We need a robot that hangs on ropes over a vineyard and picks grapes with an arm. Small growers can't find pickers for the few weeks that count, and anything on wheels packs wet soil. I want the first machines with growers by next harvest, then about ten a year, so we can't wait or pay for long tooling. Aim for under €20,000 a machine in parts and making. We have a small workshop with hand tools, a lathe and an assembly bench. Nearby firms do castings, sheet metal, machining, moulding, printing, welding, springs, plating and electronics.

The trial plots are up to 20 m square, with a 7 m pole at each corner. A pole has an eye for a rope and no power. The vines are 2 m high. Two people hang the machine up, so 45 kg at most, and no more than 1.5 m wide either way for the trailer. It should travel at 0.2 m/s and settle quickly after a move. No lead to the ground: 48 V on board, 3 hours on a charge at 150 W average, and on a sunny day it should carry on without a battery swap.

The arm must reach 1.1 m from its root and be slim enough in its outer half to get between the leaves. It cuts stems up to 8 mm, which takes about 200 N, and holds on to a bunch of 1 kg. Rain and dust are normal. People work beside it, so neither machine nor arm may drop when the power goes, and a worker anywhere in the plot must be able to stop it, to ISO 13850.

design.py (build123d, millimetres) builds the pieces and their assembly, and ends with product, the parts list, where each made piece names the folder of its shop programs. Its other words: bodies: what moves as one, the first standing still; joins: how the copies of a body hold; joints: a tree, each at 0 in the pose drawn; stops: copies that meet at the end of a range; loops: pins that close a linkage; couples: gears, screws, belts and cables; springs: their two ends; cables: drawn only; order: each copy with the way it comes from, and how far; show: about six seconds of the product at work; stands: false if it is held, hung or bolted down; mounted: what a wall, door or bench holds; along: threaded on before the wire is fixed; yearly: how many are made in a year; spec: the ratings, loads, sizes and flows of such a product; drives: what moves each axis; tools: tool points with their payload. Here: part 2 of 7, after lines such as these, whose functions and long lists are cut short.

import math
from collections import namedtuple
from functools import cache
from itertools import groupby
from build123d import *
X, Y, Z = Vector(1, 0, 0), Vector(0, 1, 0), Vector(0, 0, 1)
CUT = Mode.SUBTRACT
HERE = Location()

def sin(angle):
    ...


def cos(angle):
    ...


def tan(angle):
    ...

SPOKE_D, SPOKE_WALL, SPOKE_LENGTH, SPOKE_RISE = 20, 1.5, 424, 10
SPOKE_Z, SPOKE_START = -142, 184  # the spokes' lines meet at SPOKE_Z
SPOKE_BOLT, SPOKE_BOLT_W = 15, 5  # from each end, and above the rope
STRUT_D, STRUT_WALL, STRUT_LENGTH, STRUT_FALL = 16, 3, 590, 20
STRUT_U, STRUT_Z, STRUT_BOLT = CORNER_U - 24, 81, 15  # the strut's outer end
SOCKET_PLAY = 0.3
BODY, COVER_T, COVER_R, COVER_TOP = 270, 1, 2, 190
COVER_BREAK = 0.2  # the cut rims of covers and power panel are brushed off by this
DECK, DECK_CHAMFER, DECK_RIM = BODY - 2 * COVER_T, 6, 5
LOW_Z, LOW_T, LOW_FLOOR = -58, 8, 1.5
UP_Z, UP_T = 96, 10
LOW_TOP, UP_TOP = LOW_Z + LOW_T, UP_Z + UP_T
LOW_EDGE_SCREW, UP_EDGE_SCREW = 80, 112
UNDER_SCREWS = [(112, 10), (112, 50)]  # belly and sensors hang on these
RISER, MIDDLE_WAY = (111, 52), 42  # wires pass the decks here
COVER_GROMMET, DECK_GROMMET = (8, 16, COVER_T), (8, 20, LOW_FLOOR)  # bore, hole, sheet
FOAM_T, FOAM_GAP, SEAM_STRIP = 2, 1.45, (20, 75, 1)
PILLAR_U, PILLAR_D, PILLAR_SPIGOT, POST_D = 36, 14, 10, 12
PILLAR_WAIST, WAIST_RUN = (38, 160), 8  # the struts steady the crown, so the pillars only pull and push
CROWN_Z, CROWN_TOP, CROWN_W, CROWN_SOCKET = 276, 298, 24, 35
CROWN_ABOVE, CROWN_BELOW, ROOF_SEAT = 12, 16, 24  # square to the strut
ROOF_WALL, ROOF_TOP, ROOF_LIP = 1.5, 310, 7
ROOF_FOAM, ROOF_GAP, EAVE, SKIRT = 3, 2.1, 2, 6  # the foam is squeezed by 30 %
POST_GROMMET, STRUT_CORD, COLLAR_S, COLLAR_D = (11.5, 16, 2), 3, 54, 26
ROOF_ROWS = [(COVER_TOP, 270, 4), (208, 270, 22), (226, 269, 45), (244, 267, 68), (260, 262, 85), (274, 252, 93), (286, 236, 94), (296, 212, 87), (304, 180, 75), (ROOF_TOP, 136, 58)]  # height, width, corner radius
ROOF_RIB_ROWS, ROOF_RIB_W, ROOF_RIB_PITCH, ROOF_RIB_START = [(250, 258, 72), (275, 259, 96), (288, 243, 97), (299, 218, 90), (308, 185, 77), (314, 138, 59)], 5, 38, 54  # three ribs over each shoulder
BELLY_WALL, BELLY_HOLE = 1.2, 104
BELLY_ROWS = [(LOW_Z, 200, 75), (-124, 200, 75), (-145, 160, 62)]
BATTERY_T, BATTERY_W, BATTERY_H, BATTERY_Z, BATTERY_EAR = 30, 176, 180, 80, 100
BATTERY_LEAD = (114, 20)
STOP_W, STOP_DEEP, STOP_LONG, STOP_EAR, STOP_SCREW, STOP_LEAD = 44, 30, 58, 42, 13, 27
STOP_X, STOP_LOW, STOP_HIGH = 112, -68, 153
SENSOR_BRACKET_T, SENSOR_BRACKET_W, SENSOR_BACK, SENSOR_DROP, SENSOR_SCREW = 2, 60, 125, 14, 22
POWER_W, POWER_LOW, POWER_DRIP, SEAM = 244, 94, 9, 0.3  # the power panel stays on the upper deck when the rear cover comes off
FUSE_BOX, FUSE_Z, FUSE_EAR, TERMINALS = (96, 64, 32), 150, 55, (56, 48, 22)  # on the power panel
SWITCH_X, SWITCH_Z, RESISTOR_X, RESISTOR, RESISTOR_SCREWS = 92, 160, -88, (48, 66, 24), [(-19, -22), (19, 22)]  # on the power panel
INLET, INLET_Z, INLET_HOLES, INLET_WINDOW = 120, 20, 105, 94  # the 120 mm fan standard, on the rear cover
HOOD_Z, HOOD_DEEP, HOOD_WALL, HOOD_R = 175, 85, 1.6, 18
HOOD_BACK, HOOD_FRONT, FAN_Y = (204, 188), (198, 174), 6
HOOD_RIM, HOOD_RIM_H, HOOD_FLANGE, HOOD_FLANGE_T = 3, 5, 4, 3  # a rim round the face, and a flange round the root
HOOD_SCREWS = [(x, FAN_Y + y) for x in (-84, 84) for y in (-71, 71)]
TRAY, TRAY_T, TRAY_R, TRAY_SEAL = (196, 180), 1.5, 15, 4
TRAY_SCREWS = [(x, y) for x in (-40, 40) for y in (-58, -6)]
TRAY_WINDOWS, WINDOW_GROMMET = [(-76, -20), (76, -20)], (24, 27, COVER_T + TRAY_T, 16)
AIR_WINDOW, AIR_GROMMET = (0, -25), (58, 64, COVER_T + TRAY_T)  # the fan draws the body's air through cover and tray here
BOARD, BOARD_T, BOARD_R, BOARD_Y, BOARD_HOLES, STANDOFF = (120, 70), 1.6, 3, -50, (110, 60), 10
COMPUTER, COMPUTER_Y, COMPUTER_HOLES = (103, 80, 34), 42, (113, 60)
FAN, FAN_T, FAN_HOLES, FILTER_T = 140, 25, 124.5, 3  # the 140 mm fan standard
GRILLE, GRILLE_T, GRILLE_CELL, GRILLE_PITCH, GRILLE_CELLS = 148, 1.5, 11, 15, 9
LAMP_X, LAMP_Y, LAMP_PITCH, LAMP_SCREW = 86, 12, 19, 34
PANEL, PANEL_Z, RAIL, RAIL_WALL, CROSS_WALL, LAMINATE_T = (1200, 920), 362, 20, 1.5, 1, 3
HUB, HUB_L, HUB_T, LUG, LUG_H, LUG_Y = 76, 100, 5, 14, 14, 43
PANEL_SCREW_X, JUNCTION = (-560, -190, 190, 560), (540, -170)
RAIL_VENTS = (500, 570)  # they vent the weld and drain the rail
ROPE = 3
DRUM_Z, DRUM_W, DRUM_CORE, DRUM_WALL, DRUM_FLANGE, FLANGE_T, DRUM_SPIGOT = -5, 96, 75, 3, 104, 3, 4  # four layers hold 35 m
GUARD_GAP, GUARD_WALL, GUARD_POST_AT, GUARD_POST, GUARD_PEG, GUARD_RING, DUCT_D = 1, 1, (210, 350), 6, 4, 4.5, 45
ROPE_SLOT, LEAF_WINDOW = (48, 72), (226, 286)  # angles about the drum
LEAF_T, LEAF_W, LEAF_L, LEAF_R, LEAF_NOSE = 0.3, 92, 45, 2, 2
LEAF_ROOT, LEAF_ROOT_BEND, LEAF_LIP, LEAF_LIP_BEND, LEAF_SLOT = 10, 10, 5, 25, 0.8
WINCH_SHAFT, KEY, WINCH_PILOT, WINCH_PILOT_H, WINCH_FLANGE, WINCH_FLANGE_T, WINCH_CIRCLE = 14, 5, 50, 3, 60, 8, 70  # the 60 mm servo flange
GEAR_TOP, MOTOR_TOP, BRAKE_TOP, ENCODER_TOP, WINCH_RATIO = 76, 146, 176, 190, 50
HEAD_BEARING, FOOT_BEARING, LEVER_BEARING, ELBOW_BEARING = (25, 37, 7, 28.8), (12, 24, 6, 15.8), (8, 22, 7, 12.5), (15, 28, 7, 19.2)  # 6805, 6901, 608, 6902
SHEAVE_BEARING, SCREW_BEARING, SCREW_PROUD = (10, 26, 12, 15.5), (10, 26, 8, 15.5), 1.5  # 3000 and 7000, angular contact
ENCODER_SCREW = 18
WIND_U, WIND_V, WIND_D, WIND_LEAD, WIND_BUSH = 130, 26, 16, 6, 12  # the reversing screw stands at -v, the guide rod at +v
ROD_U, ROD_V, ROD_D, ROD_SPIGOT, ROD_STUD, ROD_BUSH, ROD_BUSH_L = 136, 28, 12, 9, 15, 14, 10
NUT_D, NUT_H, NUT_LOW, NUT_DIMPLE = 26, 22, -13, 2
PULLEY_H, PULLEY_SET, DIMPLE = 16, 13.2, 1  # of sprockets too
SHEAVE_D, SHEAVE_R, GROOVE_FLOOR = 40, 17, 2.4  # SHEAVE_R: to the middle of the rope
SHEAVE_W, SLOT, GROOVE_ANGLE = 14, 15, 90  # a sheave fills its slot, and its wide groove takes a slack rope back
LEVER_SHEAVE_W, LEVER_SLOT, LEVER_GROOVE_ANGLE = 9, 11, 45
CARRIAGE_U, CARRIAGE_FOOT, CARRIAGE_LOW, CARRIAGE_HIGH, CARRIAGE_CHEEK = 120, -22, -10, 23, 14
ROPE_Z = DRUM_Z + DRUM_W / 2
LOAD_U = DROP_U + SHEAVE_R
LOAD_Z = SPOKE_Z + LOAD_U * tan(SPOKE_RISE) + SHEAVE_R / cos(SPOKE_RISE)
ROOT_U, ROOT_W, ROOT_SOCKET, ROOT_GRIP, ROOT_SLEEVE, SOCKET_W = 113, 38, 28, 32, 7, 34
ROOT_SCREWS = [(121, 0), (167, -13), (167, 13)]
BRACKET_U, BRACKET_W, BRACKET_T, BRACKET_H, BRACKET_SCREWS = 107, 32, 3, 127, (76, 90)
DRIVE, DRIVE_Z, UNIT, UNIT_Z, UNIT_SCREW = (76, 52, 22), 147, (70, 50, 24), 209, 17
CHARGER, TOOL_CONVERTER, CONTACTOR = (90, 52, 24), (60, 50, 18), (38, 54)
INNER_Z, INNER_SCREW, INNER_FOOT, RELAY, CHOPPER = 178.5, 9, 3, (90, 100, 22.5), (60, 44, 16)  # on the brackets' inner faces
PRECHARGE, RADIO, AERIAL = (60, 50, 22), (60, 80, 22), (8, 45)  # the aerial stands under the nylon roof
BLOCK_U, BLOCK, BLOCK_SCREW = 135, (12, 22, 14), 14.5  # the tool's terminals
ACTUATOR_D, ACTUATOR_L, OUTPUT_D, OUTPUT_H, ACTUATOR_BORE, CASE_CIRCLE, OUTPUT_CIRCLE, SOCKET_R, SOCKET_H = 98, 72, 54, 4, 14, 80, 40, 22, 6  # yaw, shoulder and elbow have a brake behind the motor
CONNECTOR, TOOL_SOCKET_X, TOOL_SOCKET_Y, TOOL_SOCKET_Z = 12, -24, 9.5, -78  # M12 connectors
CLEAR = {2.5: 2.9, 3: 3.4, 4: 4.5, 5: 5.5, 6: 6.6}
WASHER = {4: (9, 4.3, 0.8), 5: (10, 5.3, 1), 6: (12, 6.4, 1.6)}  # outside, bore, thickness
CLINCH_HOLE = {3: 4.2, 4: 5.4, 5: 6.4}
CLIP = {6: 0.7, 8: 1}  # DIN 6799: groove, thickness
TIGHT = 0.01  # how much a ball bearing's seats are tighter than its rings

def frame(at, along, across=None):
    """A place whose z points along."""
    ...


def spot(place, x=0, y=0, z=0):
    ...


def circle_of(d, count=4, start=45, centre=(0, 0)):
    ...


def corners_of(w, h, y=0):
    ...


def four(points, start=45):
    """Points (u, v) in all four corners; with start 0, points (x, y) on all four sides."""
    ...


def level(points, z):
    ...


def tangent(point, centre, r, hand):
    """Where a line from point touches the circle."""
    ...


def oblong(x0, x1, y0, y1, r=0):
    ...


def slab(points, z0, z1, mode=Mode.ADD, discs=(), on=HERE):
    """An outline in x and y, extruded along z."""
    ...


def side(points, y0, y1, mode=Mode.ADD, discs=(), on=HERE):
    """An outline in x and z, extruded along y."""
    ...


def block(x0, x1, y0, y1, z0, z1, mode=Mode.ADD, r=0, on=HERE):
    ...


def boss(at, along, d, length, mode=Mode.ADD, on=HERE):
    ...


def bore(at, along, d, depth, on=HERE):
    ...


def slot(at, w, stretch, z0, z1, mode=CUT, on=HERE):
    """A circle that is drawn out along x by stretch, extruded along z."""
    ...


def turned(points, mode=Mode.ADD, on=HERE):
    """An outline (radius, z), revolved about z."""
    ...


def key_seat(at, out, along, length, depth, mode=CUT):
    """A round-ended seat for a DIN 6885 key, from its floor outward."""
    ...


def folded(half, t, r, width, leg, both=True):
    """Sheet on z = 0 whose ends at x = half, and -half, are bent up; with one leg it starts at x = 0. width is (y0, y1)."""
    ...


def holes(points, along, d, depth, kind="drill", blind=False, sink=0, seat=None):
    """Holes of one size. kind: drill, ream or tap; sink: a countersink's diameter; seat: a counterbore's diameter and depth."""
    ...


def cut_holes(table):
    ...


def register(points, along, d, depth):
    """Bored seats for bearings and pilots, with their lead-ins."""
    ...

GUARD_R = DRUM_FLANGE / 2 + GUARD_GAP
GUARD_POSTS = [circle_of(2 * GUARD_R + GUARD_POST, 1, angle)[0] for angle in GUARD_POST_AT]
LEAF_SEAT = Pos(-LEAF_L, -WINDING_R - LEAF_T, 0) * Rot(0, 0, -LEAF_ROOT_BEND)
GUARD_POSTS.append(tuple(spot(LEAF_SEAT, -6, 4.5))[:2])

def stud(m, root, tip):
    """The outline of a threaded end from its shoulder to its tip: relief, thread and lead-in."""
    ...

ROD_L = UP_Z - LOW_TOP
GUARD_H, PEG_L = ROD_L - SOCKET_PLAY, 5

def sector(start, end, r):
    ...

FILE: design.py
@cache
def make_drum_guard():
    """A shroud all round, so close to both flanges that no slack turn gets over them; the leads rise behind it."""
    low, high = DRUM_Z - LOW_TOP - 0.5, DRUM_Z + DRUM_W - LOW_TOP + 0.5
    bottom, middle = low - GUARD_RING, ROPE_Z - LOW_TOP
    with BuildPart() as p:
        for z0, z1 in ((bottom, low), (high, GUARD_H)):  # webs to the leaf's seat
            slab([GUARD_POSTS[0], GUARD_POSTS[2], tuple(spot(LEAF_SEAT, -1, 2))[:2], (0, 0)], z0, z1)
        boss((0, 0, bottom), Z, 2 * (GUARD_R + GUARD_WALL), GUARD_H - bottom)
        bore((0, 0, bottom), Z, 2 * GUARD_R, GUARD_H - bottom)
        for window in (ROPE_SLOT, LEAF_WINDOW):
            slab(sector(*window, GUARD_R), low, high, CUT)
        block(-LEAF_ROOT - 2, -1, -3.2, 5, bottom, GUARD_H, r=1.5, on=LEAF_SEAT)
        for x, y in GUARD_POSTS:
            r, peg = GUARD_POST / 2, GUARD_PEG / 2
            turned([(0, -PEG_L), (peg - 0.8, -PEG_L), (peg, 0.8 - PEG_L), (peg, 0), (r, 0), (r, GUARD_H), (peg, GUARD_H), (peg, GUARD_H + PEG_L - 0.8), (peg - 0.8, GUARD_H + PEG_L), (0, GUARD_H + PEG_L)], on=Pos(x, y, 0))
        block(-LEAF_ROOT - 0.3, 0, 0, LEAF_SLOT, middle - LEAF_W / 2 - 0.3, middle + LEAF_W / 2 + 0.3, CUT, on=LEAF_SEAT)
    return p.part


@cache
def make_pressure_leaf():
    """Lies on the winding across the drum's width, and keeps its turns tight when the rope goes slack."""
    t, r, a, b = LEAF_T, LEAF_R, LEAF_ROOT_BEND, LEAF_LIP_BEND
    tail, lip = (-LEAF_L - LEAF_ROOT * cos(a), LEAF_ROOT * sin(a)), (LEAF_NOSE + LEAF_LIP * cos(b), -LEAF_LIP * sin(b))
    with BuildPart() as p:
        side([tail, (-LEAF_L, 0, r + t), (LEAF_NOSE, 0, r), lip, (lip[0] + t * sin(b), lip[1] + t * cos(b)), (LEAF_NOSE + t * tan(b / 2), t, r + t), (t * tan(a / 2) - LEAF_L, t, r),
              (tail[0] + t * sin(a), tail[1] + t * cos(a))], -LEAF_W / 2, LEAF_W / 2)
    return p.part


@cache
def make_duct():
    """Keeps the arm's cables off the four drums."""
    r, neck = DUCT_D / 2, (MIDDLE_WAY - SOCKET_PLAY) / 2
    way_in = neck - GUARD_WALL
    with BuildPart() as p:
        turned([(way_in, -LOW_T), (neck - 0.4, -LOW_T), (neck, 0.4 - LOW_T), (neck, 0), (r, 0), (r, GUARD_H), (neck, GUARD_H), (neck, ROD_L + UP_T - 0.4), (neck - 0.4, ROD_L + UP_T), (way_in, ROD_L + UP_T),
                (way_in, GUARD_H - 2), (r - GUARD_WALL, GUARD_H - 4), (r - GUARD_WALL, 4), (way_in, 2)])
    return p.part


WINCH_KEY_Z, WINCH_KEY_L = -16.5, 25


@cache
def make_winch_gearbox():
    half = WINCH_FLANGE / 2
    with BuildPart() as p:
        block(-half, half, -half, half, 0, WINCH_FLANGE_T, r=4)
        turned([(10, -2), (16, -2), (16, -WINCH_PILOT_H), (WINCH_PILOT / 2, -WINCH_PILOT_H), (WINCH_PILOT / 2, 0), (half - 1, 0), (half - 1, 24), (half, 25), (half, GEAR_TOP - 1), (half - 1, GEAR_TOP), (10, GEAR_TOP)])
        bore((0, 0, -3), Z, 20.1, GEAR_TOP + 3)
        bore((0, 0, 28), Z, 48, 40)
        cut_holes(holes(level(circle_of(WINCH_CIRCLE), 0), Z, CLEAR[5], WINCH_FLANGE_T))
    return p.part


@cache
def make_winch_output():
    r = WINCH_SHAFT / 2 - 0.005
    with BuildPart() as p:
        turned([(0, -30), (r - 0.5, -30), (r, -29.5), (r, -2), (10, -2), (10, 28.1), (23, 28.1), (23, 50), (0, 50)])
        key_seat((WINCH_SHAFT / 2 - 3, 0, WINCH_KEY_Z), X, Z, WINCH_KEY_L, KEY)
    return p.part


@cache
def make_winch_rotor():
    with BuildPart() as p:
        boss((0, 0, 50.5), Z, 8, ENCODER_TOP - 56)
        boss((0, 0, GEAR_TOP + 10), Z, 32, MOTOR_TOP - GEAR_TOP - 20)
        boss((0, 0, MOTOR_TOP + 5), Z, 42, 4)  # brake disc
    return p.part


@cache
def make_winch_motor():
    with BuildPart() as p:
        turned([(4.05, GEAR_TOP), (29, GEAR_TOP), (30, GEAR_TOP + 1), (30, MOTOR_TOP - 1), (29, MOTOR_TOP), (4.05, MOTOR_TOP)])
        bore((0, 0, GEAR_TOP + 9), Z, 33, MOTOR_TOP - GEAR_TOP - 18)
        block(28, 38, -7, 7, 112, 128)  # socket
    return p.part


@cache
def make_winch_brake():
    with BuildPart() as p:
        turned([(4.2, MOTOR_TOP), (28, MOTOR_TOP), (28, BRAKE_TOP - 2), (26, BRAKE_TOP), (4.2, BRAKE_TOP)])
        bore((0, 0, MOTOR_TOP + 4.8), Z, 44, 4.4)
        block(26, 34, -5, 5, MOTOR_TOP + 2, MOTOR_TOP + 12)  # socket of brake and encoder
    return p.part


@cache
def make_motor_encoder():
    with BuildPart() as p:
        turned([(4.2, BRAKE_TOP), (21, BRAKE_TOP), (21, ENCODER_TOP - 2), (19, ENCODER_TOP), (0, ENCODER_TOP), (0, ENCODER_TOP - 4), (4.2, ENCODER_TOP - 4)])
    return p.part


@cache
def make_drum_encoder():
    with BuildPart() as p:
        block(-5, 5, -ENCODER_SCREW - 5, ENCODER_SCREW + 5, -3, 0, r=4)
        boss((0, 0, 0), -Z, 25, 14)
        cut_holes(holes([(0, y, 0) for y in (-ENCODER_SCREW, ENCODER_SCREW)], -Z, CLEAR[3], 3))
    return p.part


@cache
def make_reversing_screw():
    # The crossed grooves belong to the bought unit
    low, high, j = LOW_TOP + PULLEY_H, UP_Z - 1.5, SCREW_BEARING[0] / 2
    with BuildPart() as p:
        turned([(0, LOW_Z + 1), (j - 0.5, LOW_Z + 1), (j, LOW_Z + 1.5), (j, low), (WIND_D / 2, low), (WIND_D / 2, high), (j - 0.02, high), (j - 0.02, UP_TOP - 1.5), (j - 0.5, UP_TOP - 1), (0, UP_TOP - 1)])
        bore((j, 0, LOW_TOP + PULLEY_SET), -X, 3.1, DIMPLE)
    return p.part


@cache
def make_reversing_nut():
    with BuildPart() as p:
        turned(oblong(WIND_D / 2 + 0.05, NUT_D / 2, 0, NUT_H))
        bore((NUT_D / 2, 0, NUT_H / 2), -X, 4.1, NUT_DIMPLE)
    return p.part


WIND_X, ROD_X, NUT_SEAT = WIND_U - CARRIAGE_U, ROD_U - CARRIAGE_U, NUT_D + 0.06
CARRIAGE_NOSE, CARRIAGE_BACK, NUT_BOSS, ROD_BOSS, CARRIAGE_PIN = -9, 29, 16, 10, 26
NUT_TOP, CARRIAGE_SET_Z, SHEAVE_PIN = NUT_LOW + NUT_H, NUT_LOW + NUT_H / 2, SHEAVE_BEARING[0]
NUT_ROOF = NUT_TOP + 3.5
AIR_FLAT, PIN_SET_Y = SHEAVE_PIN / 2 - 0.5, (CARRIAGE_CHEEK + SLOT / 2) / 2
CARRIAGE_HOLES = holes([(ROD_X, ROD_V, CARRIAGE_FOOT)], Z, ROD_BUSH, CARRIAGE_HIGH - CARRIAGE_FOOT, "ream") + holes([(WIND_X, -WIND_V, CARRIAGE_LOW)], Z, WIND_D + 2, NUT_ROOF - CARRIAGE_LOW)
CARRIAGE_CROSS = holes([(0, CARRIAGE_CHEEK, 0)], -Y, SHEAVE_PIN, CARRIAGE_PIN + 0.5, "ream", True)
CARRIAGE_CROSS += holes([(CARRIAGE_BACK, -WIND_V, CARRIAGE_SET_Z)], -X, 4, CARRIAGE_BACK - WIND_X - NUT_D / 2 + 0.5, "tap")
CARRIAGE_CROSS += holes([(0, PIN_SET_Y, NUT_ROOF)], -Z, 3, NUT_ROOF - AIR_FLAT, "tap")
PULL_HOLES = holes([(0, 0, 0)], Z, 6, 12, "tap")


@cache
def make_carriage():
    nut, room = (WIND_X, -WIND_V), SHEAVE_D / 2 + 3
    with BuildPart() as p:
        slab([(CARRIAGE_NOSE, -CARRIAGE_CHEEK - 1, 3), tangent((CARRIAGE_NOSE, -CARRIAGE_CHEEK - 1), nut, NUT_BOSS, 1), nut, tangent((CARRIAGE_BACK, -WIND_V - 7), nut, NUT_BOSS, -1), (CARRIAGE_BACK, -WIND_V - 7, 4),
              (CARRIAGE_BACK, CARRIAGE_CHEEK), tangent((CARRIAGE_BACK, CARRIAGE_CHEEK), (ROD_X, ROD_V), ROD_BOSS, 1), (ROD_X, ROD_V), (ROD_X - ROD_BOSS, ROD_V), (ROD_X - ROD_BOSS + 3.5, CARRIAGE_CHEEK, 4.2), (CARRIAGE_NOSE, CARRIAGE_CHEEK, 2),
              (CARRIAGE_NOSE, SLOT / 2), (room, SLOT / 2, 4.2), (room, -SLOT / 2, 4.2), (CARRIAGE_NOSE, -SLOT / 2)], CARRIAGE_LOW, NUT_ROOF, discs=[(*nut, NUT_BOSS), (ROD_X, ROD_V, ROD_BOSS)])
        boss((ROD_X, ROD_V, CARRIAGE_FOOT), Z, 2 * ROD_BOSS, CARRIAGE_HIGH - CARRIAGE_FOOT)  # a long guide, so that the rope's pull doesn't cock it
        register([(*nut, CARRIAGE_LOW)], Z, NUT_SEAT, NUT_TOP - CARRIAGE_LOW)
        cut_holes(CARRIAGE_HOLES + CARRIAGE_CROSS)
    return p.part


@cache
def make_carriage_pin():
    """It slides through spacers and bearing, and a set screw on its flat keeps it. A screw in its thread draws it out."""
    with BuildPart() as p:
        boss((0, 0, 0), Z, SHEAVE_PIN - TIGHT, CARRIAGE_PIN)
        chamfer(p.edges().filter_by(GeomType.CIRCLE), 0.6)
        block(-SHEAVE_PIN, SHEAVE_PIN, AIR_FLAT, SHEAVE_PIN, 0, CARRIAGE_PIN, CUT)
        cut_holes(PULL_HOLES)
    return p.part


def sheave(bearing, width, angle):
    r, half, seat, floor = SHEAVE_D / 2, width / 2, (bearing[1] - TIGHT) / 2, SHEAVE_R - ROPE / 2
    mouth = GROOVE_FLOOR / 2 + (r + 1 - floor) * tan(angle / 2)
    turned([(seat - 1.5, -half), (r - 0.4, -half), (r, 0.4 - half), (r, half - 0.4), (r - 0.4, half), (seat + 0.4, half), (seat, half - 0.4), (seat, -bearing[2] / 2), (seat - 1.5, -bearing[2] / 2)])
    turned([(floor, -GROOVE_FLOOR / 2, ROPE / 2), (r + 1, -mouth), (r + 1, mouth), (floor, GROOVE_FLOOR / 2, ROPE / 2)], CUT)


@cache
def make_sheave():
    with BuildPart() as p:
        sheave(SHEAVE_BEARING, SHEAVE_W, GROOVE_ANGLE)
    return p.part


@cache
def make_lever_sheave():
    with BuildPart() as p:
        sheave(LEVER_BEARING, LEVER_SHEAVE_W, LEVER_GROOVE_ANGLE)
    return p.part


SPACER_D, SPACER_BORE, SPACER_T = 15, SHEAVE_PIN + 0.2, (SLOT - SHEAVE_BEARING[2]) / 2 - 0.05


@cache
def make_sheave_spacer():
    with BuildPart() as p:
        turned(oblong(SPACER_BORE / 2, SPACER_D / 2, 0, SPACER_T))
    return p.part


LOAD_CLIP, LOAD_GROOVE = 8, -ROOT_W / 2 - 0.2
PIN_FLAT = 6  # it keeps the load pin's measuring direction


@cache
def make_load_pin():
    half, r, groove = ROOT_W / 2, SHEAVE_PIN / 2, LOAD_GROOVE - CLIP[LOAD_CLIP] - 0.05
    with BuildPart() as p:
        turned([(0, -half - 3.5), (r - 0.5, -half - 3.5), (r, -half - 3), (r, groove), (LOAD_CLIP / 2, groove), (LOAD_CLIP / 2, LOAD_GROOVE), (r, LOAD_GROOVE), (r, half), (r + 3, half), (r + 3, half + 12), (0, half + 12)])
        block(PIN_FLAT, r + 4, -r - 4, r + 4, half, half + 12, CUT)
    return p.part


SPOKE = Pos(0, 0, SPOKE_Z) * Rot(0, -SPOKE_RISE, 0)
ROOT_AT = Pos(LOAD_U, 0, LOAD_Z)
ROOT_SPOKE = ROOT_AT.inverse() * SPOKE


def flat(point):
    return point.X, point.Z


def spoke_socket(on, start, hand):
    """The socket for a spoke's end at s = start, with the hole of its bolt."""
    bore((start, 0, 0), X * hand, SPOKE_D + SOCKET_PLAY, 60, on)
    bore((start + hand * SPOKE_BOLT, -40, SPOKE_BOLT_W), Y, CLEAR[4], 80, on)


@cache
def make_spoke_root():
    top, back, half, w, shroud = LOW_Z - LOAD_Z, ROOT_U - LOAD_U, SPOKE_D / 2 + 4, ROOT_W / 2, SHEAVE_D / 2 + 1
    corner = DECK / math.sqrt(2) - 1 - LOAD_U  # it stays within the deck
    plan = [(back, 9, 5), (-shroud - 6, 9), (-shroud + 4, w), (corner - w, w), (corner - 7.5, 7.5)]
    with BuildPart() as p:
        side([(back, top), (corner, top), flat(spot(ROOT_SPOKE, SPOKE_START + 8, 0, -half + 2)), (*flat(spot(ROOT_SPOKE, 141, 0, -half + 2)), 12), (back, top - ROOT_GRIP)], -w, w)
        slab(plan + [(q[0], -q[1], *q[2:]) for q in plan[::-1]], -60, top, Mode.INTERSECT)
        boss((SPOKE_START - 16, 0, 0), X, 2 * half, ROOT_SOCKET + 16, on=ROOT_SPOKE)
        boss((SPOKE_START + SPOKE_BOLT, -SOCKET_W / 2, SPOKE_BOLT_W), Y, 12, SOCKET_W, on=ROOT_SPOKE)
        side(oblong(-shroud, shroud, 0, top), -SLOT / 2, SLOT / 2 + SOCKET_PLAY, CUT, [(0, 0, shroud)])  # closed below: a slack rope stays in its groove
        bore((0, 0, 0), -Z, 5, 40)  # drain
        block(PIN_FLAT + SOCKET_PLAY, PIN_FLAT + 5, w, w + 4, -6, 6)
        spoke_socket(ROOT_SPOKE, SPOKE_START, 1)
        bore((SPOKE_START, 0, 0), -X, 7, 24, ROOT_SPOKE)
        bore((0, -w, 0), Y, SHEAVE_PIN + 0.1, ROOT_W)
        for u, v in ROOT_SCREWS:
            bore((u - LOAD_U, v, top), -Z, ROOT_SLEEVE + 0.2, ROOT_GRIP)
            bore((u - LOAD_U, v, top - ROOT_GRIP), -Z, 9.2 if v else WASHER[5][0] + 0.6, 60)
    return p.part


# ---------------------------------------------------------------- Body

PILLAR_L, CROWN_H, POST_L = CROWN_Z - UP_TOP, CROWN_TOP - CROWN_Z, PANEL_Z - CROWN_TOP
PILLAR_STUD, POST_STUD = UP_T - 0.5, 25
PILLAR_HOLES = holes([(0, 0, PILLAR_L + CROWN_H)], -Z, 6, POST_STUD / 2 + 1.5, "tap", True)
PILLAR_CROSS = holes([(PILLAR_D / 2, 0, 30)], -X, 4, PILLAR_D)  # for a tommy bar
POST_HOLES = holes([(0, 0, POST_L)], -Z, 6, 12, "tap", True) + holes([(0, 0, 0)], Z, 6, POST_STUD / 2 + 1.5, "tap", True)
POST_CROSS = holes([(POST_D / 2, 0, POST_L / 2)], -X, 3, POST_D)


@cache
def make_pillar():
    r, s, top, (low, high) = PILLAR_D / 2, PILLAR_SPIGOT / 2, PILLAR_L + CROWN_H, PILLAR_WAIST
    with BuildPart() as p:
        turned([*stud(8, 0, -PILLAR_STUD)[::-1], (r, 0), (r, low), (s, low + WAIST_RUN), (s, high - WAIST_RUN), (r, high), (r, PILLAR_L), (s, PILLAR_L), (s, top - 0.5), (s - 0.5, top), (0, top)])
        cut_holes(PILLAR_HOLES + PILLAR_CROSS)
    return p.part


@cache
def make_post():
    with BuildPart() as p:
        boss((0, 0, 0), Z, POST_D, POST_L)
        cut_holes(POST_HOLES + POST_CROSS)
    return p.part


STRUT = Pos(STRUT_U, 0, STRUT_Z) * Rot(0, STRUT_FALL, 0)
STRUT_TOP = STRUT * Pos(-STRUT_LENGTH, 0, 0)
DIAGONALS = [Rot(0, 0, angle) for angle in range(45, 360, 90)]


@cache
def make_crown():
    base = Pos(0, 0, -CROWN_Z)
    strut = base * STRUT_TOP
    with BuildPart() as p:
        boss((0, 0, 0), Z, 52, CROWN_H)
        for turn in DIAGONALS:
            side([(0, 0), (PILLAR_U + 10, 0), flat(spot(strut, 0, 0, -CROWN_BELOW)), (*flat(spot(strut, CROWN_SOCKET, 0, -CROWN_BELOW)), 2), (*flat(spot(strut, CROWN_SOCKET, 0, CROWN_ABOVE)), 2),
                  flat(spot(strut, -(CROWN_H - spot(strut, 0, 0, CROWN_ABOVE).Z) / sin(STRUT_FALL), 0, CROWN_ABOVE)), (0, CROWN_H)], -CROWN_W / 2, CROWN_W / 2, on=turn)
        for turn in DIAGONALS:
            bore((PILLAR_U, 0, 0), Z, PILLAR_SPIGOT + SOCKET_PLAY, CROWN_H, turn)
            bore((0, 0, 0), X, STRUT_D + SOCKET_PLAY, CROWN_SOCKET, turn * strut)
            bore((STRUT_BOLT, 0, CROWN_ABOVE), -Z, CLEAR[4], 2 * CROWN_ABOVE, turn * strut)
            bore((STRUT_BOLT, 0, -CROWN_BELOW), Z, 5, 6, turn * strut)
        bore((0, 0, 0), Z, 26, CROWN_H)
    return p.part


def rounded_loft(rows, inset=0, ruled=False, mode=Mode.ADD, on=HERE):
    """Through rounded rectangles (z, width, radius) or (z, width, radius, height, middle)."""
    sections = []
    for z, w, r, *rest in rows:
        h, y = rest or (w, 0)
        with BuildSketch(Plane.XY.offset(z)) as sketch:
            with Locations((0, y)):
                RectangleRounded(w - 2 * inset, h - 2 * inset, r - inset)
        sections.append(on * sketch.sketch)
    loft(sections, ruled=ruled, mode=mode)


def roof_room():
    rows = []
    for k, (z, w, r) in enumerate(ROOF_ROWS):
        a, b = ROOF_ROWS[max(k - 1, 0)], ROOF_ROWS[min(k + 1, len(ROOF_ROWS) - 1)]
        lean = math.atan2((a[1] - b[1]) / 2, b[0] - a[0])
        inset, drop = 1.1 * ROOF_WALL * math.cos(lean), ROOF_WALL * math.sin(lean)
        rows.append((z - COVER_TOP - drop, w - 2 * inset, r - inset))
    return rows


LIP, RING_S = DECK / 2 - ROOF_GAP, COLLAR_S + 3


def square(half, z0, z1, r, mode=Mode.ADD):
    block(-half, half, -half, half, z0, z1, mode, r)


@cache
def make_roof():
    strut, top, half = Pos(0, 0, -COVER_TOP) * STRUT_TOP, ROOF_TOP - COVER_TOP, BODY / 2
    with BuildPart() as room:
        rounded_loft(roof_room())
        for turn in DIAGONALS:
            bore((COLLAR_S, 0, 0), X, COLLAR_D, 60, turn * strut)
    with BuildPart() as ribs:
        for angle in range(0, 360, 90):
            for y in (-ROOF_RIB_PITCH, 0, ROOF_RIB_PITCH):
                block(ROOF_RIB_START, BODY / 2, y - ROOF_RIB_W / 2, y + ROOF_RIB_W / 2, 0, 2 * top, on=Rot(0, 0, angle))
        rounded_loft([(z - COVER_TOP, w, r) for z, w, r in ROOF_RIB_ROWS], mode=Mode.INTERSECT)
    with BuildPart() as p:
        rounded_loft([(z - COVER_TOP, w, r) for z, w, r in ROOF_ROWS])
        add(ribs.part)
        add(room.part, mode=CUT)
        block(-half - EAVE, half + EAVE, -half, half + EAVE, 0, ROOF_WALL, r=4)  # eaves: the rain drips clear of the joint
        slab([(half, 0), (half, 1.5 - SKIRT), (half + 1, -SKIRT), (half + EAVE, -SKIRT), (half + EAVE, 0)], -POWER_W / 2, POWER_W / 2, on=frame((0, 0, 0), X, Y))  # the skirt holds the power panel against the foam
        square(LIP, -ROOF_LIP, 0, 1)  # the lip behind the covers
        square(LIP - ROOF_WALL, -ROOF_LIP, ROOF_WALL, 4, CUT)
        for turn in DIAGONALS:
            boss((STRUT_BOLT, 0, CROWN_ABOVE), Z, 15, ROOF_SEAT - CROWN_ABOVE + 6, on=turn * strut)
            bore((STRUT_BOLT, 0, ROOF_SEAT), Z, 9, 20, turn * strut)
            bore((STRUT_BOLT, 0, 0), Z, CLEAR[4], ROOF_SEAT, turn * strut)
            bore((CROWN_SOCKET, 0, 0), X, STRUT_D + 1, 100, turn * strut)
            bore((RING_S, 0, 0), X, STRUT_D + 1.6 * STRUT_CORD, 100, turn * strut)  # squeezes the O-ring by a fifth
            boss((PILLAR_U, 0, top - POST_GROMMET[2]), Z, POST_GROMMET[1] + 8, 1, on=turn)
            bore((PILLAR_U, 0, top), -Z, POST_GROMMET[1], 5, turn)
        bore((0, 0, top), -Z, CONNECTOR + SOCKET_PLAY, 5)
    return p.part


@cache
def make_roof_seal():
    with BuildPart() as p:
        square(LIP + ROOF_FOAM, 0.5 - ROOF_LIP, -0.5, 1 + ROOF_FOAM)
        square(LIP, 0.5 - ROOF_LIP, -0.5, 1, CUT)
    return p.part


@cache
def make_seam_strip():
    w, h, t = SEAM_STRIP
    with BuildPart() as p:
        block(-w / 2, w / 2, 0, h, 0, t)
    return p.part


BELLY_EARS = [(s * x, s * y) for s in (1, -1) for x, y in UNDER_SCREWS]
BELLY_EAR_T = 4


@cache
def make_belly():
    rows = [(z - LOW_Z, w, r) for z, w, r in BELLY_ROWS]
    with BuildPart() as p:
        rounded_loft(rows, ruled=True)
        for x, y in BELLY_EARS:
            block(min(x * 0.7, x + math.copysign(7, x)), max(x * 0.7, x + math.copysign(7, x)), y - 7, y + 7, -BELLY_EAR_T, 0, r=5)
        rounded_loft([rows[0], (rows[1][0] + 1, *rows[1][1:]), (rows[2][0] + BELLY_WALL, rows[2][1] + 2.5, rows[2][2] + 1)], BELLY_WALL, True, CUT)
        bore((0, 0, 0), -Z, BELLY_HOLE, 100)
        cut_holes(holes(level(BELLY_EARS, 0), -Z, CLEAR[4], BELLY_EAR_T))
        for angle in range(0, 360, 90):
            block(24, 36, 85, 105, -11, 0, CUT, on=Rot(0, 0, angle))  # for the encoders' leads
    return p.part


# A cover lies on its outer face, with y up. Its legs meet those of the other cover under the batteries.
COVER_LEG = BODY / 2 - 0.3
COVER_SCREWS = [(s * x, z) for s in (-1, 1) for x, z in ((LOW_EDGE_SCREW, LOW_Z + LOW_T / 2), (UP_EDGE_SCREW, UP_Z + UP_T / 2))]
COVER_FRONT = frame((0, -BODY / 2, 0), Y, -X)
COVER_REAR = Rot(0, 0, 180) * COVER_FRONT
FRONT_STOP = frame((-STOP_X, -BODY / 2, STOP_LOW), -Y, X)
SIDE_STOP = frame((-BODY / 2, STOP_X, STOP_HIGH), -X, Y)
HOOD = frame((0, -BODY / 2, HOOD_Z), -Y, X)
BATTERIES = [Rot(0, 0, angle) * frame((-BODY / 2, 0, BATTERY_Z), -X, -Y) for angle in (0, 180)]
STOP_SCREWS = [(x, STOP_EAR) for x in (-STOP_SCREW, STOP_SCREW)]
BATTERY_SCREWS = [(-BATTERY_EAR, 0), (BATTERY_EAR, 0)]
REAR = frame((0, BODY / 2, 0), Y, -X)
FUSE_AT, SWITCH_AT, RESISTOR_AT, INLET_AT = REAR * Pos(0, FUSE_Z, 0), REAR * Pos(SWITCH_X, SWITCH_Z, 0) * Rot(0, 0, 180), REAR * Pos(RESISTOR_X, FUSE_Z, 0), REAR * Pos(0, INLET_Z, 0)
FUSE_SCREWS, INLET_SCREWS = [(-FUSE_EAR, 0), (FUSE_EAR, 0)], corners_of(INLET_HOLES, INLET_HOLES)
POWER_SCREWS = [at * Pos(x, y, 0) for at, points in ((FUSE_AT, FUSE_SCREWS), (SWITCH_AT, STOP_SCREWS), (RESISTOR_AT, RESISTOR_SCREWS)) for x, y in points]
REAR_SCREWS = POWER_SCREWS + [INLET_AT * Pos(x, y, 0) for x, y in INLET_SCREWS]
POWER_PANEL, POWER_FIXINGS = frame((0, DECK / 2, COVER_TOP), Y, -Z), [(x, z) for x, z in COVER_SCREWS if z > POWER_LOW]


def break_rim(blank):
    """Chamfers both edges of a folded sheet's cut faces."""
    cut_faces = [face for face in blank.faces().filter_by(GeomType.PLANE) if face.area < COVER_T * face.outer_wire().length / 2]
    chamfer([edge for face in cut_faces for edge in face.edges() if edge.length > 1.1 * COVER_T], COVER_BREAK)


def cover(place, stop):
    """The holes that both covers have; stop is the place of the stop button that this one carries."""
    own = place.inverse()
    for x, y in COVER_SCREWS:
        bore((x, y, 0), Z, CLEAR[4], COVER_T)
        bore((math.copysign(BODY / 2, x), y, BODY / 2 - abs(x)), X * -math.copysign(1, x), CLEAR[4], COVER_T)
    bore((-BODY / 2, BATTERY_Z, BODY / 2 - BATTERY_EAR), X, CLINCH_HOLE[5], BODY)
    bore((*BATTERY_LEAD, 0), Z, COVER_GROMMET[1], COVER_T)
    for x, y in STOP_SCREWS:
        bore((x, y, 0), -Z, CLINCH_HOLE[4], COVER_T, own * stop)
    bore((0, STOP_LEAD, 0), -Z, 10, COVER_T, own * stop)


WINDOWS = [Pos(x, y, -COVER_T) * Rot(0, 0, 90) for x, y in TRAY_WINDOWS]


def tray_windows(on=HERE):
    _, hole, sheet, stretch = WINDOW_GROMMET
    for window in WINDOWS:
        slot((0, 0), hole, stretch, 0, sheet, on=on * window)
    bore((*AIR_WINDOW, -COVER_T), Z, AIR_GROMMET[1], sheet, on)


@cache
def make_front_cover():
    hood = COVER_FRONT.inverse() * HOOD
    with BuildPart() as p:
        folded(BODY / 2, COVER_T, COVER_R, (LOW_Z, COVER_TOP), COVER_LEG)
        break_rim(p)
        cover(COVER_FRONT, FRONT_STOP)
        for x, y in TRAY_SCREWS:
            bore((x, y, 0), -Z, CLINCH_HOLE[4], COVER_T, hood)
        tray_windows(hood)
    return p.part


@cache
def make_rear_cover():
    own, w, half = COVER_REAR.inverse(), POWER_W / 2 + SEAM, INLET_WINDOW / 2
    with BuildPart() as p:
        folded(BODY / 2, COVER_T, COVER_R, (LOW_Z, COVER_TOP), COVER_LEG)
        block(-w, w, POWER_LOW - SEAM, COVER_TOP, 0, COVER_T, CUT)
        break_rim(p)
        cover(COVER_REAR, SIDE_STOP)
        block(-half, half, -half, half, -COVER_T, 0, CUT, 8, own * INLET_AT)
        for x, y in INLET_SCREWS:
            bore((x, y, 0), -Z, CLINCH_HOLE[4], COVER_T, own * INLET_AT)
    return p.part


@cache
def make_power_panel():
    """It lies on its inner face, with x down; its lower edge is bent out as a drip."""
    own, w, h = POWER_PANEL.inverse(), TERMINALS[0] + 2, TERMINALS[1] + 2
    with BuildPart() as p:
        folded(COVER_TOP - POWER_LOW, COVER_T, COVER_T, (-POWER_W / 2, POWER_W / 2), POWER_DRIP, False)
        break_rim(p)
        block(-w / 2, w / 2, -h / 2, h / 2, -COVER_T, 0, CUT, 3, own * FUSE_AT)
        for at in POWER_SCREWS:
            bore((0, 0, 0), -Z, CLINCH_HOLE[4], COVER_T, own * at)
        for x, z in POWER_FIXINGS:
            bore((x, z, 0), -Z, CLEAR[4], COVER_T, own * REAR)
    return p.part


BOARD_SCREWS, COMPUTER_SCREWS = corners_of(*BOARD_HOLES, BOARD_Y), corners_of(*COMPUTER_HOLES, COMPUTER_Y)
HOOD_STANDOFF, HOOD_STANDOFF_D, HOOD_SEAT = 10, 7.1, 3


def tray_outline(inset):
    return oblong(inset - TRAY[0] / 2, TRAY[0] / 2 - inset, inset - TRAY[1] / 2, TRAY[1] / 2 - inset, TRAY_R - inset)


@cache
def make_tray():
    with BuildPart() as p:
        slab(tray_outline(0), 0, TRAY_T)
        for points, d in ((TRAY_SCREWS, CLEAR[4]), (BOARD_SCREWS + COMPUTER_SCREWS, CLINCH_HOLE[3]), (HOOD_SCREWS, HOOD_STANDOFF_D)):
            cut_holes(holes(level(points, 0), Z, d, TRAY_T))
        tray_windows()
    return p.part


@cache
def make_hood_seal():
    with BuildPart() as p:
        slab(tray_outline(0), 0, FOAM_T)
        slab(tray_outline(TRAY_SEAL), 0, FOAM_T, CUT)
    return p.part


FAN_SCREWS = corners_of(FAN_HOLES, FAN_HOLES, FAN_Y)
FAN_Z = HOOD_DEEP - HOOD_WALL - FAN_T
LAMPS = [(-LAMP_X, LAMP_Y), (LAMP_X, LAMP_Y)]
LAMP_SCREWS = [(x, y + dy) for x, y in LAMPS for dy in (-LAMP_SCREW, LAMP_SCREW)]

@cache
def make_hood():
    back, front = (0, HOOD_BACK[0], HOOD_R, HOOD_BACK[1], 0), (HOOD_FRONT[0], HOOD_R, HOOD_FRONT[1], FAN_Y)
    with BuildPart() as p:
        rounded_loft([back, (HOOD_DEEP, *front)], ruled=True)
        w, h = HOOD_FRONT[0] / 2, HOOD_FRONT[1] / 2
        block(-w, w, FAN_Y - h, FAN_Y + h, HOOD_DEEP, HOOD_DEEP + HOOD_RIM_H, r=HOOD_R)
        block(HOOD_RIM - w, w - HOOD_RIM, FAN_Y + HOOD_RIM - h, FAN_Y + h - HOOD_RIM, HOOD_DEEP, HOOD_DEEP + HOOD_RIM_H, CUT, HOOD_R - HOOD_RIM)
        fillet(p.faces().sort_by(Axis.Z)[-1].edges(), 1.2)
        w, h = HOOD_BACK[0] / 2 + HOOD_FLANGE, HOOD_BACK[1] / 2 + HOOD_FLANGE
        block(-w, w, -h, h, 0, HOOD_FLANGE_T, r=HOOD_R + HOOD_FLANGE)
        rounded_loft([back, (HOOD_DEEP - HOOD_WALL, *front)], HOOD_WALL, True, CUT)
        slab(tray_outline(-2.5), TRAY_T + FOAM_GAP, TRAY_T + FOAM_GAP + 2)  # the ledge that squeezes the seal
        slab(tray_outline(TRAY_SEAL), 0, HOOD_STANDOFF, CUT)
        for x, y in HOOD_SCREWS:
            boss((x, y, HOOD_STANDOFF), Z, 13, HOOD_DEEP - HOOD_STANDOFF - 1)
            cut_holes(holes([(x, y, HOOD_DEEP)], -Z, CLEAR[4], HOOD_DEEP, seat=(9, HOOD_DEEP - HOOD_STANDOFF - HOOD_SEAT)))
        for x, y in LAMP_SCREWS:
            boss((x, y, HOOD_DEEP - 1), -Z, 8, 8)
            bore((x, y, HOOD_DEEP), -Z, 2.3, 9)
        for x, y in LAMPS:
            bore((x, y, HOOD_DEEP), -Z, 6, 4)
        bore((0, FAN_Y, HOOD_DEEP), -Z, FAN - 4, HOOD_WALL)
        cut_holes(holes(level(FAN_SCREWS, HOOD_DEEP), -Z, CLEAR[4], HOOD_WALL))
        for x in (-60, 60):
            bore((x, -70, 12), -Y, 4, 30)  # drains
    return p.part


@cache
def make_grille():
    last = GRILLE_CELLS // 2
    with BuildPart() as p:
        with BuildSketch():
            RectangleRounded(GRILLE, GRILLE, 8)
            with Locations([(i * GRILLE_PITCH, j * GRILLE_PITCH) for i in range(-last, last + 1) for j in range(-last, last + 1) if abs(i) + abs(j) < 2 * last]):
                Rectangle(GRILLE_CELL, GRILLE_CELL, mode=CUT)
            with GridLocations(FAN_HOLES, FAN_HOLES, 2, 2):
                Circle(CLEAR[4] / 2, mode=CUT)
        extrude(amount=GRILLE_T)
    return p.part


@cache
def make_filter():
    with BuildPart() as p:
        block(-FAN / 2, FAN / 2, -FAN / 2, FAN / 2, 0, FILTER_T, r=7)
        for k in range(-3, 4):
            block(-56, 56, 16 * k - 7, 16 * k + 7, 0, FILTER_T, CUT)  # the mesh over these
        cut_holes(holes(level(corners_of(FAN_HOLES, FAN_HOLES), 0), Z, CLEAR[4], FILTER_T))
    return p.part


@cache
def make_fan_frame():
    with BuildPart() as p:
        block(-FAN / 2, FAN / 2, -FAN / 2, FAN / 2, 0, FAN_T, r=7)
        bore((0, 0, 0), Z, FAN - 4, FAN_T)
        boss((0, 0, 0), Z, 44, 4)
        for turn in DIAGONALS:
            block(0, FAN / 2, -2.5, 2.5, 0, 3, on=turn)
        boss((0, 0, 0), Z, 8, 14)
        cut_holes(holes(level(corners_of(FAN_HOLES, FAN_HOLES), 0), Z, CLEAR[4], FAN_T))
    return p.part


@cache
def make_fan_rotor():
    with BuildPart() as p:
        boss((0, 0, 4.5), Z, 44, FAN_T - 6)
        for k in range(7):
            slab([(19, -10), (63, -17, 4), (63, 17, 4), (19, 10)], -0.6, 0.6, on=Rot(0, 0, 360 * k / 7) * Pos(0, 0, 14) * Rot(28, 0, 0))
        bore((0, 0, 4.5), Z, 8.1, 9.6)
    return p.part


@cache
def make_inlet_filter():
    half, room = INLET / 2, INLET_WINDOW / 2
    with BuildPart() as p:
        square(half, 0, STOP_EAR_T, 6)
        square(room + 1.5, 0, 12, 8)
        for k in range(-4, 5):  # the louvres, and behind them the mat
            slab([(10 * k - 1, 3), (10 * k + 6, 3), (10 * k + 1, 12), (10 * k - 6, 12)], 4 - room, room - 4, CUT, on=frame((0, 0, 0), X, Y))
        cut_holes(holes(level(INLET_SCREWS, 0), Z, CLEAR[4], STOP_EAR_T))
    return p.part


LAMP_T = 4


@cache
def make_lamp_strip():
    with BuildPart() as p:
        block(-7.5, 7.5, -LAMP_SCREW - 5, LAMP_SCREW + 5, 0, LAMP_T, r=4)
        cut_holes(holes([(0, y, 0) for y in (-LAMP_SCREW, LAMP_SCREW)], Z, 3.2, LAMP_T))
    return p.part


@cache
def make_lamp_lens():
    with BuildPart() as p:
        turned([(0, 0), (7, 0), (7, 5, 4), (0, 5)])
    return p.part


@cache
def make_board():
    with BuildPart() as p:
        block(-BOARD[0] / 2, BOARD[0] / 2, -BOARD[1] / 2, BOARD[1] / 2, 0, BOARD_T, r=BOARD_R)
        cut_holes(holes(level(corners_of(*BOARD_HOLES), 0), Z, 3.2, BOARD_T))
    return p.part


COMPUTER_FOOT = 2


@cache
def make_computer():
    w, h, deep = COMPUTER
    with BuildPart() as p:
        block(-w / 2 - 10, w / 2 + 10, -h / 2, h / 2, 0, COMPUTER_FOOT, r=3)
        block(-w / 2, w / 2, -h / 2, h / 2, 0, deep)
        for k in range(-7, 8):
            block(6.5 * k - 2, 6.5 * k + 2, -h / 2, h / 2, deep - 14, deep, CUT)
        cut_holes(holes(level(corners_of(*COMPUTER_HOLES), 0), Z, CLEAR[3], COMPUTER_FOOT))
    return p.part


BATTERY_EAR_T = 4


@cache
def make_battery():
    with BuildPart() as p:
        block(-BATTERY_W / 2, BATTERY_W / 2, -BATTERY_H / 2, BATTERY_H / 2, 0, BATTERY_T, r=8)
        fillet(p.faces().sort_by(Axis.Z)[-1].edges(), 4)
        block(-BATTERY_W / 2, BATTERY_W / 2, -1, 1, 0, BATTERY_T, CUT)  # the seam between the halves of its case
        block(1 - BATTERY_W / 2, BATTERY_W / 2 - 1, -1, 1, 0, BATTERY_T - 1.5)
        block(-BATTERY_EAR - 9, BATTERY_EAR + 9, -11, 11, 0, BATTERY_EAR_T, r=6)
        boss((BATTERY_W / 2, -24, 16), X, 14, 10)  # its plug
        boss((BATTERY_W / 2, -56, 16), X, 12, 2)  # its switch
        cut_holes(holes(level(BATTERY_SCREWS, 0), Z, CLEAR[5], BATTERY_EAR_T))
    return p.part


STOP_EAR_T = 3


@cache
def make_stop_box():
    half = STOP_W / 2
    with BuildPart() as p:
        block(-half, half, -half, STOP_LONG - half, 0, STOP_DEEP, r=4)
        block(-half, half, 0, STOP_EAR + 6, 0, STOP_EAR_T, r=4)
        bore((0, 0, STOP_DEEP), -Z, 22.1, 14)
        cut_holes(holes(level(STOP_SCREWS, 0), Z, CLEAR[4], STOP_EAR_T))
    return p.part


@cache
def make_stop_button():
    with BuildPart() as p:
        turned([(0, STOP_DEEP - 8), (11, STOP_DEEP - 8), (11, STOP_DEEP + 10), (20, STOP_DEEP + 12), (20, STOP_DEEP + 22, 5), (11, STOP_DEEP + 23), (8, STOP_DEEP + 20), (0, STOP_DEEP + 20)])
    return p.part


@cache
def make_switch_knob():
    with BuildPart() as p:
        turned([(0, STOP_DEEP - 8), (11, STOP_DEEP - 8), (11, STOP_DEEP), (15, STOP_DEEP), (15, STOP_DEEP + 5), (0, STOP_DEEP + 5)])
        block(-3.5, 3.5, -15, 15, STOP_DEEP + 5, STOP_DEEP + 17, r=3)
    return p.part


@cache
def make_fuse_box():
    """Its terminals reach into the body, and its fuses lie outside, under a latched lid."""
    w, h, deep = FUSE_BOX
    with BuildPart() as p:
        block(-w / 2, w / 2, -h / 2, h / 2, 0, deep - 10, r=6)
        block(-w / 2 - 1, w / 2 + 1, -h / 2 - 1, h / 2 + 1, deep - 10, deep, r=7)
        fillet(p.faces().sort_by(Axis.Z)[-1].edges(), 3)
        block(-10, 10, -h / 2 - 3, h / 2 + 3, deep - 17, deep - 5, r=1.5)
        block(-FUSE_EAR - 7, FUSE_EAR + 7, -8, 8, 0, STOP_EAR_T, r=6)
        block(-TERMINALS[0] / 2, TERMINALS[0] / 2, -TERMINALS[1] / 2, TERMINALS[1] / 2, -TERMINALS[2], 0, r=2)
        cut_holes(holes(level(FUSE_SCREWS, 0), Z, CLEAR[4], STOP_EAR_T))
    return p.part


@cache
def make_resistor():
    w, h, deep = RESISTOR
    with BuildPart() as p:
        block(-w / 2, w / 2, -h / 2, h / 2, 0, STOP_EAR_T, r=2)
        side([(-14, 0), (14, 0), (14, deep, 6), (-14, deep, 6)], -h / 2, h / 2)
        for x in (-6, 0, 6):
            block(x - 1.5, x + 1.5, -h / 2, h / 2, deep - 3, deep, CUT)
        cut_holes(holes(level(RESISTOR_SCREWS, 0), Z, CLEAR[4], STOP_EAR_T))
    return p.part


BRACKET_FOOT = BRACKET_U - BRACKET_SCREWS[0] + 7
INNER_HOLES = holes([(x, 0, 0) for x in (-INNER_SCREW, INNER_SCREW)], Z, 4, 7, "tap")


def unit_holes(shift=0):
    return holes([(-shift, y, 0) for y in (-UNIT_SCREW, UNIT_SCREW)], Z, 4, 7, "tap")


@cache
def make_drive_bracket():
    with BuildPart() as p:
        folded(BRACKET_FOOT, BRACKET_T, BRACKET_T + 1, (-BRACKET_W / 2, BRACKET_W / 2), BRACKET_H, False)
        cut_holes(holes([(u - BRACKET_U + BRACKET_FOOT, 0, 0) for u in BRACKET_SCREWS], Z, CLEAR[4], BRACKET_T))
        cut_holes(holes([(BRACKET_FOOT, 0, z - UP_TOP + dz) for z in (DRIVE_Z, UNIT_Z) for dz in (-UNIT_SCREW, UNIT_SCREW)], -X, CLEAR[4], BRACKET_T))
        cut_holes(holes([(BRACKET_FOOT, y, INNER_Z - UP_TOP) for y in (-INNER_SCREW, INNER_SCREW)], -X, CLEAR[4], BRACKET_T))
    return p.part


@cache
def make_unit(size, fins, shift=0):
    """A drive or power unit in its case, with terminals at both ends and a socket in front; its screws lie shift off its middle."""
    w, h, deep = size
    with BuildPart() as p:
        block(-w / 2 + 6, w / 2 - 6, -h / 2, h / 2, 0, deep, r=2)
        block(-w / 2, w / 2, -h / 2 + 3, h / 2 - 3, 3, deep - 5)
        for k in range(fins):
            block(7 * (k - (fins - 1) / 2) - 2, 7 * (k - (fins - 1) / 2) + 2, -h / 2, h / 2, deep - 6, deep, CUT)
        block(-9, 9, -8, 8, deep - 6, deep + SOCKET_H, r=2)
        cut_holes(unit_holes(shift))
    return p.part


@cache
def make_inner_unit(size):
    """A flat unit on a foot, which lifts it over the screws' heads; it reaches into the room between two motors."""
    w, h, deep = size
    with BuildPart() as p:
        block(-BRACKET_W / 2, BRACKET_W / 2, -8, 8, 0, INNER_FOOT)
        block(BRACKET_W / 2 - w, BRACKET_W / 2, -h / 2, h / 2, INNER_FOOT, INNER_FOOT + deep, r=2)
        cut_holes(INNER_HOLES)
    return p.part


AERIAL_AT = (-32, RADIO[1] / 2, INNER_FOOT + RADIO[2] / 2)


@cache
def make_radio_stop():
    with BuildPart() as p:
        add(make_inner_unit(RADIO))
        boss(AERIAL_AT, Y, *AERIAL)
    return p.part


@cache
def make_tool_terminals():
    w, long, high = BLOCK
    with BuildPart() as p:
        block(-w / 2 + 2, w / 2 - 2, -BLOCK_SCREW - 4, BLOCK_SCREW + 4, 0, 2, r=2)
        block(-w / 2, w / 2, -long / 2, long / 2, 0, high, r=1)
        cut_holes(holes([(0, y, 0) for y in (-BLOCK_SCREW, BLOCK_SCREW)], Z, CLEAR[3], 2))
    return p.part


CONTACTOR_AXIS, CONTACTOR_STUDS = 23, (-8, 8)


@cache
def make_contactor():
    d, long = CONTACTOR
    with BuildPart() as p:
        block(-long / 2 + 4, long / 2 - 4, -UNIT[1] / 2, UNIT[1] / 2, 0, 8, r=4)
        boss((-long / 2, 0, CONTACTOR_AXIS), X, d, long)
        for z in CONTACTOR_STUDS:
            boss((long / 2, 0, CONTACTOR_AXIS + z), X, 11, 4)  # studs under their caps
        cut_holes(unit_holes())
    return p.part


SENSOR_X = (UNDER_SCREWS[0][1] + UNDER_SCREWS[1][1]) / 2
SENSOR_FOOT = SENSOR_BACK - UNDER_SCREWS[0][0] + 7
SENSOR_HOLES = holes([(x, 0, 0) for x in (-SENSOR_SCREW, SENSOR_SCREW)], Z, 3, 5, "tap")
SENSOR_LEG = 26


@cache
def make_sensor_bracket():
    with BuildPart() as p:
        folded(SENSOR_FOOT, SENSOR_BRACKET_T, SENSOR_BRACKET_T, (-SENSOR_BRACKET_W / 2, SENSOR_BRACKET_W / 2), SENSOR_LEG, False)
        cut_holes(holes([(x - SENSOR_BACK + SENSOR_FOOT, y - SENSOR_X, 0) for x, y in UNDER_SCREWS], Z, CLEAR[4], SENSOR_BRACKET_T))
        cut_holes(holes([(SENSOR_FOOT, y, SENSOR_DROP) for y in (-SENSOR_SCREW, SENSOR_SCREW)], -X, CLEAR[3], SENSOR_BRACKET_T))
    return p.part


@cache
def make_sensor(w, h, deep, eyes):
    with BuildPart() as p:
        block(-w / 2, w / 2, -h / 2, h / 2, 0, deep, r=min(h / 2 - 1, 8))
        for x in eyes:
            bore((x, 0, deep), -Z, 11, 1.5)
        cut_holes(SENSOR_HOLES)
    return p.part


# ---------------------------------------------------------------- Panel

CROSS_X, MIDDLE_X = (PANEL[0] - RAIL) / 2, (HUB + RAIL) / 2
RAIL_Y = (PANEL[1] - RAIL) / 2
RAIL_HOLES = holes([(x, 0, RAIL / 2) for x in PANEL_SCREW_X], -Z, 3.2, RAIL_WALL + 1) + holes([(hand * x, -RAIL / 2, 0) for x in RAIL_VENTS for hand in (1, -1)], Y, 6, RAIL)
PANEL_SCREWS = [(x, y) for x in PANEL_SCREW_X for y in (-RAIL_Y, RAIL_Y)]
POSTS = four([(PILLAR_U, 0)])


def square_tube(size, wall, x0, x1):
    with BuildSketch(Plane.YZ.offset(x0)) as sketch:
        RectangleRounded(size, size, wall)
        Rectangle(size - 2 * wall, size - 2 * wall, mode=CUT)
    extrude(sketch.sketch, amount=x1 - x0, dir=X)


@cache
def make_long_rail():
    with BuildPart() as p:
        square_tube(RAIL, RAIL_WALL, -PANEL[0] / 2, PANEL[0] / 2)
        cut_holes(RAIL_HOLES)
    return p.part


CROSS_L = PANEL[1] - 2 * RAIL
CROSS_HOLES = holes([(x, 0, -RAIL / 2) for x in (-CROSS_L / 2 + 25, CROSS_L / 2 - 25)], Z, 4, RAIL_WALL + 1)  # vent and drain


@cache
def make_cross_rail():
    with BuildPart() as p:
        square_tube(RAIL, CROSS_WALL, -CROSS_L / 2, CROSS_L / 2)
        cut_holes(CROSS_HOLES)
    return p.part


LUG_Z = 8
RAIL_Z, LUG_SCREWS = PANEL_Z + LUG_Z, (-LUG_Y, LUG_Y)
MIDDLE_HOLES = holes([(x, RAIL / 2, 0) for x in LUG_SCREWS], -Y, CLEAR[6], RAIL_WALL + 1) + holes([(x, -RAIL / 2, 0) for x in LUG_SCREWS], Y, 10.5, RAIL_WALL + 1)


@cache
def make_middle_rail():
    """It is screwed to the hub, so that no weld softens it where the wind bends it most."""
    with BuildPart() as p:
        square_tube(RAIL, RAIL_WALL, -CROSS_L / 2, CROSS_L / 2)
        cut_holes(CROSS_HOLES + MIDDLE_HOLES)
    return p.part


HUB_HOLES = holes(level(POSTS, HUB_T), -Z, CLEAR[6], HUB_T)
LUG_HOLES = [h for hand in (1, -1) for h in holes([(hand * HUB / 2, y, LUG_Z) for y in LUG_SCREWS], X * -hand, 6, LUG, "tap")]
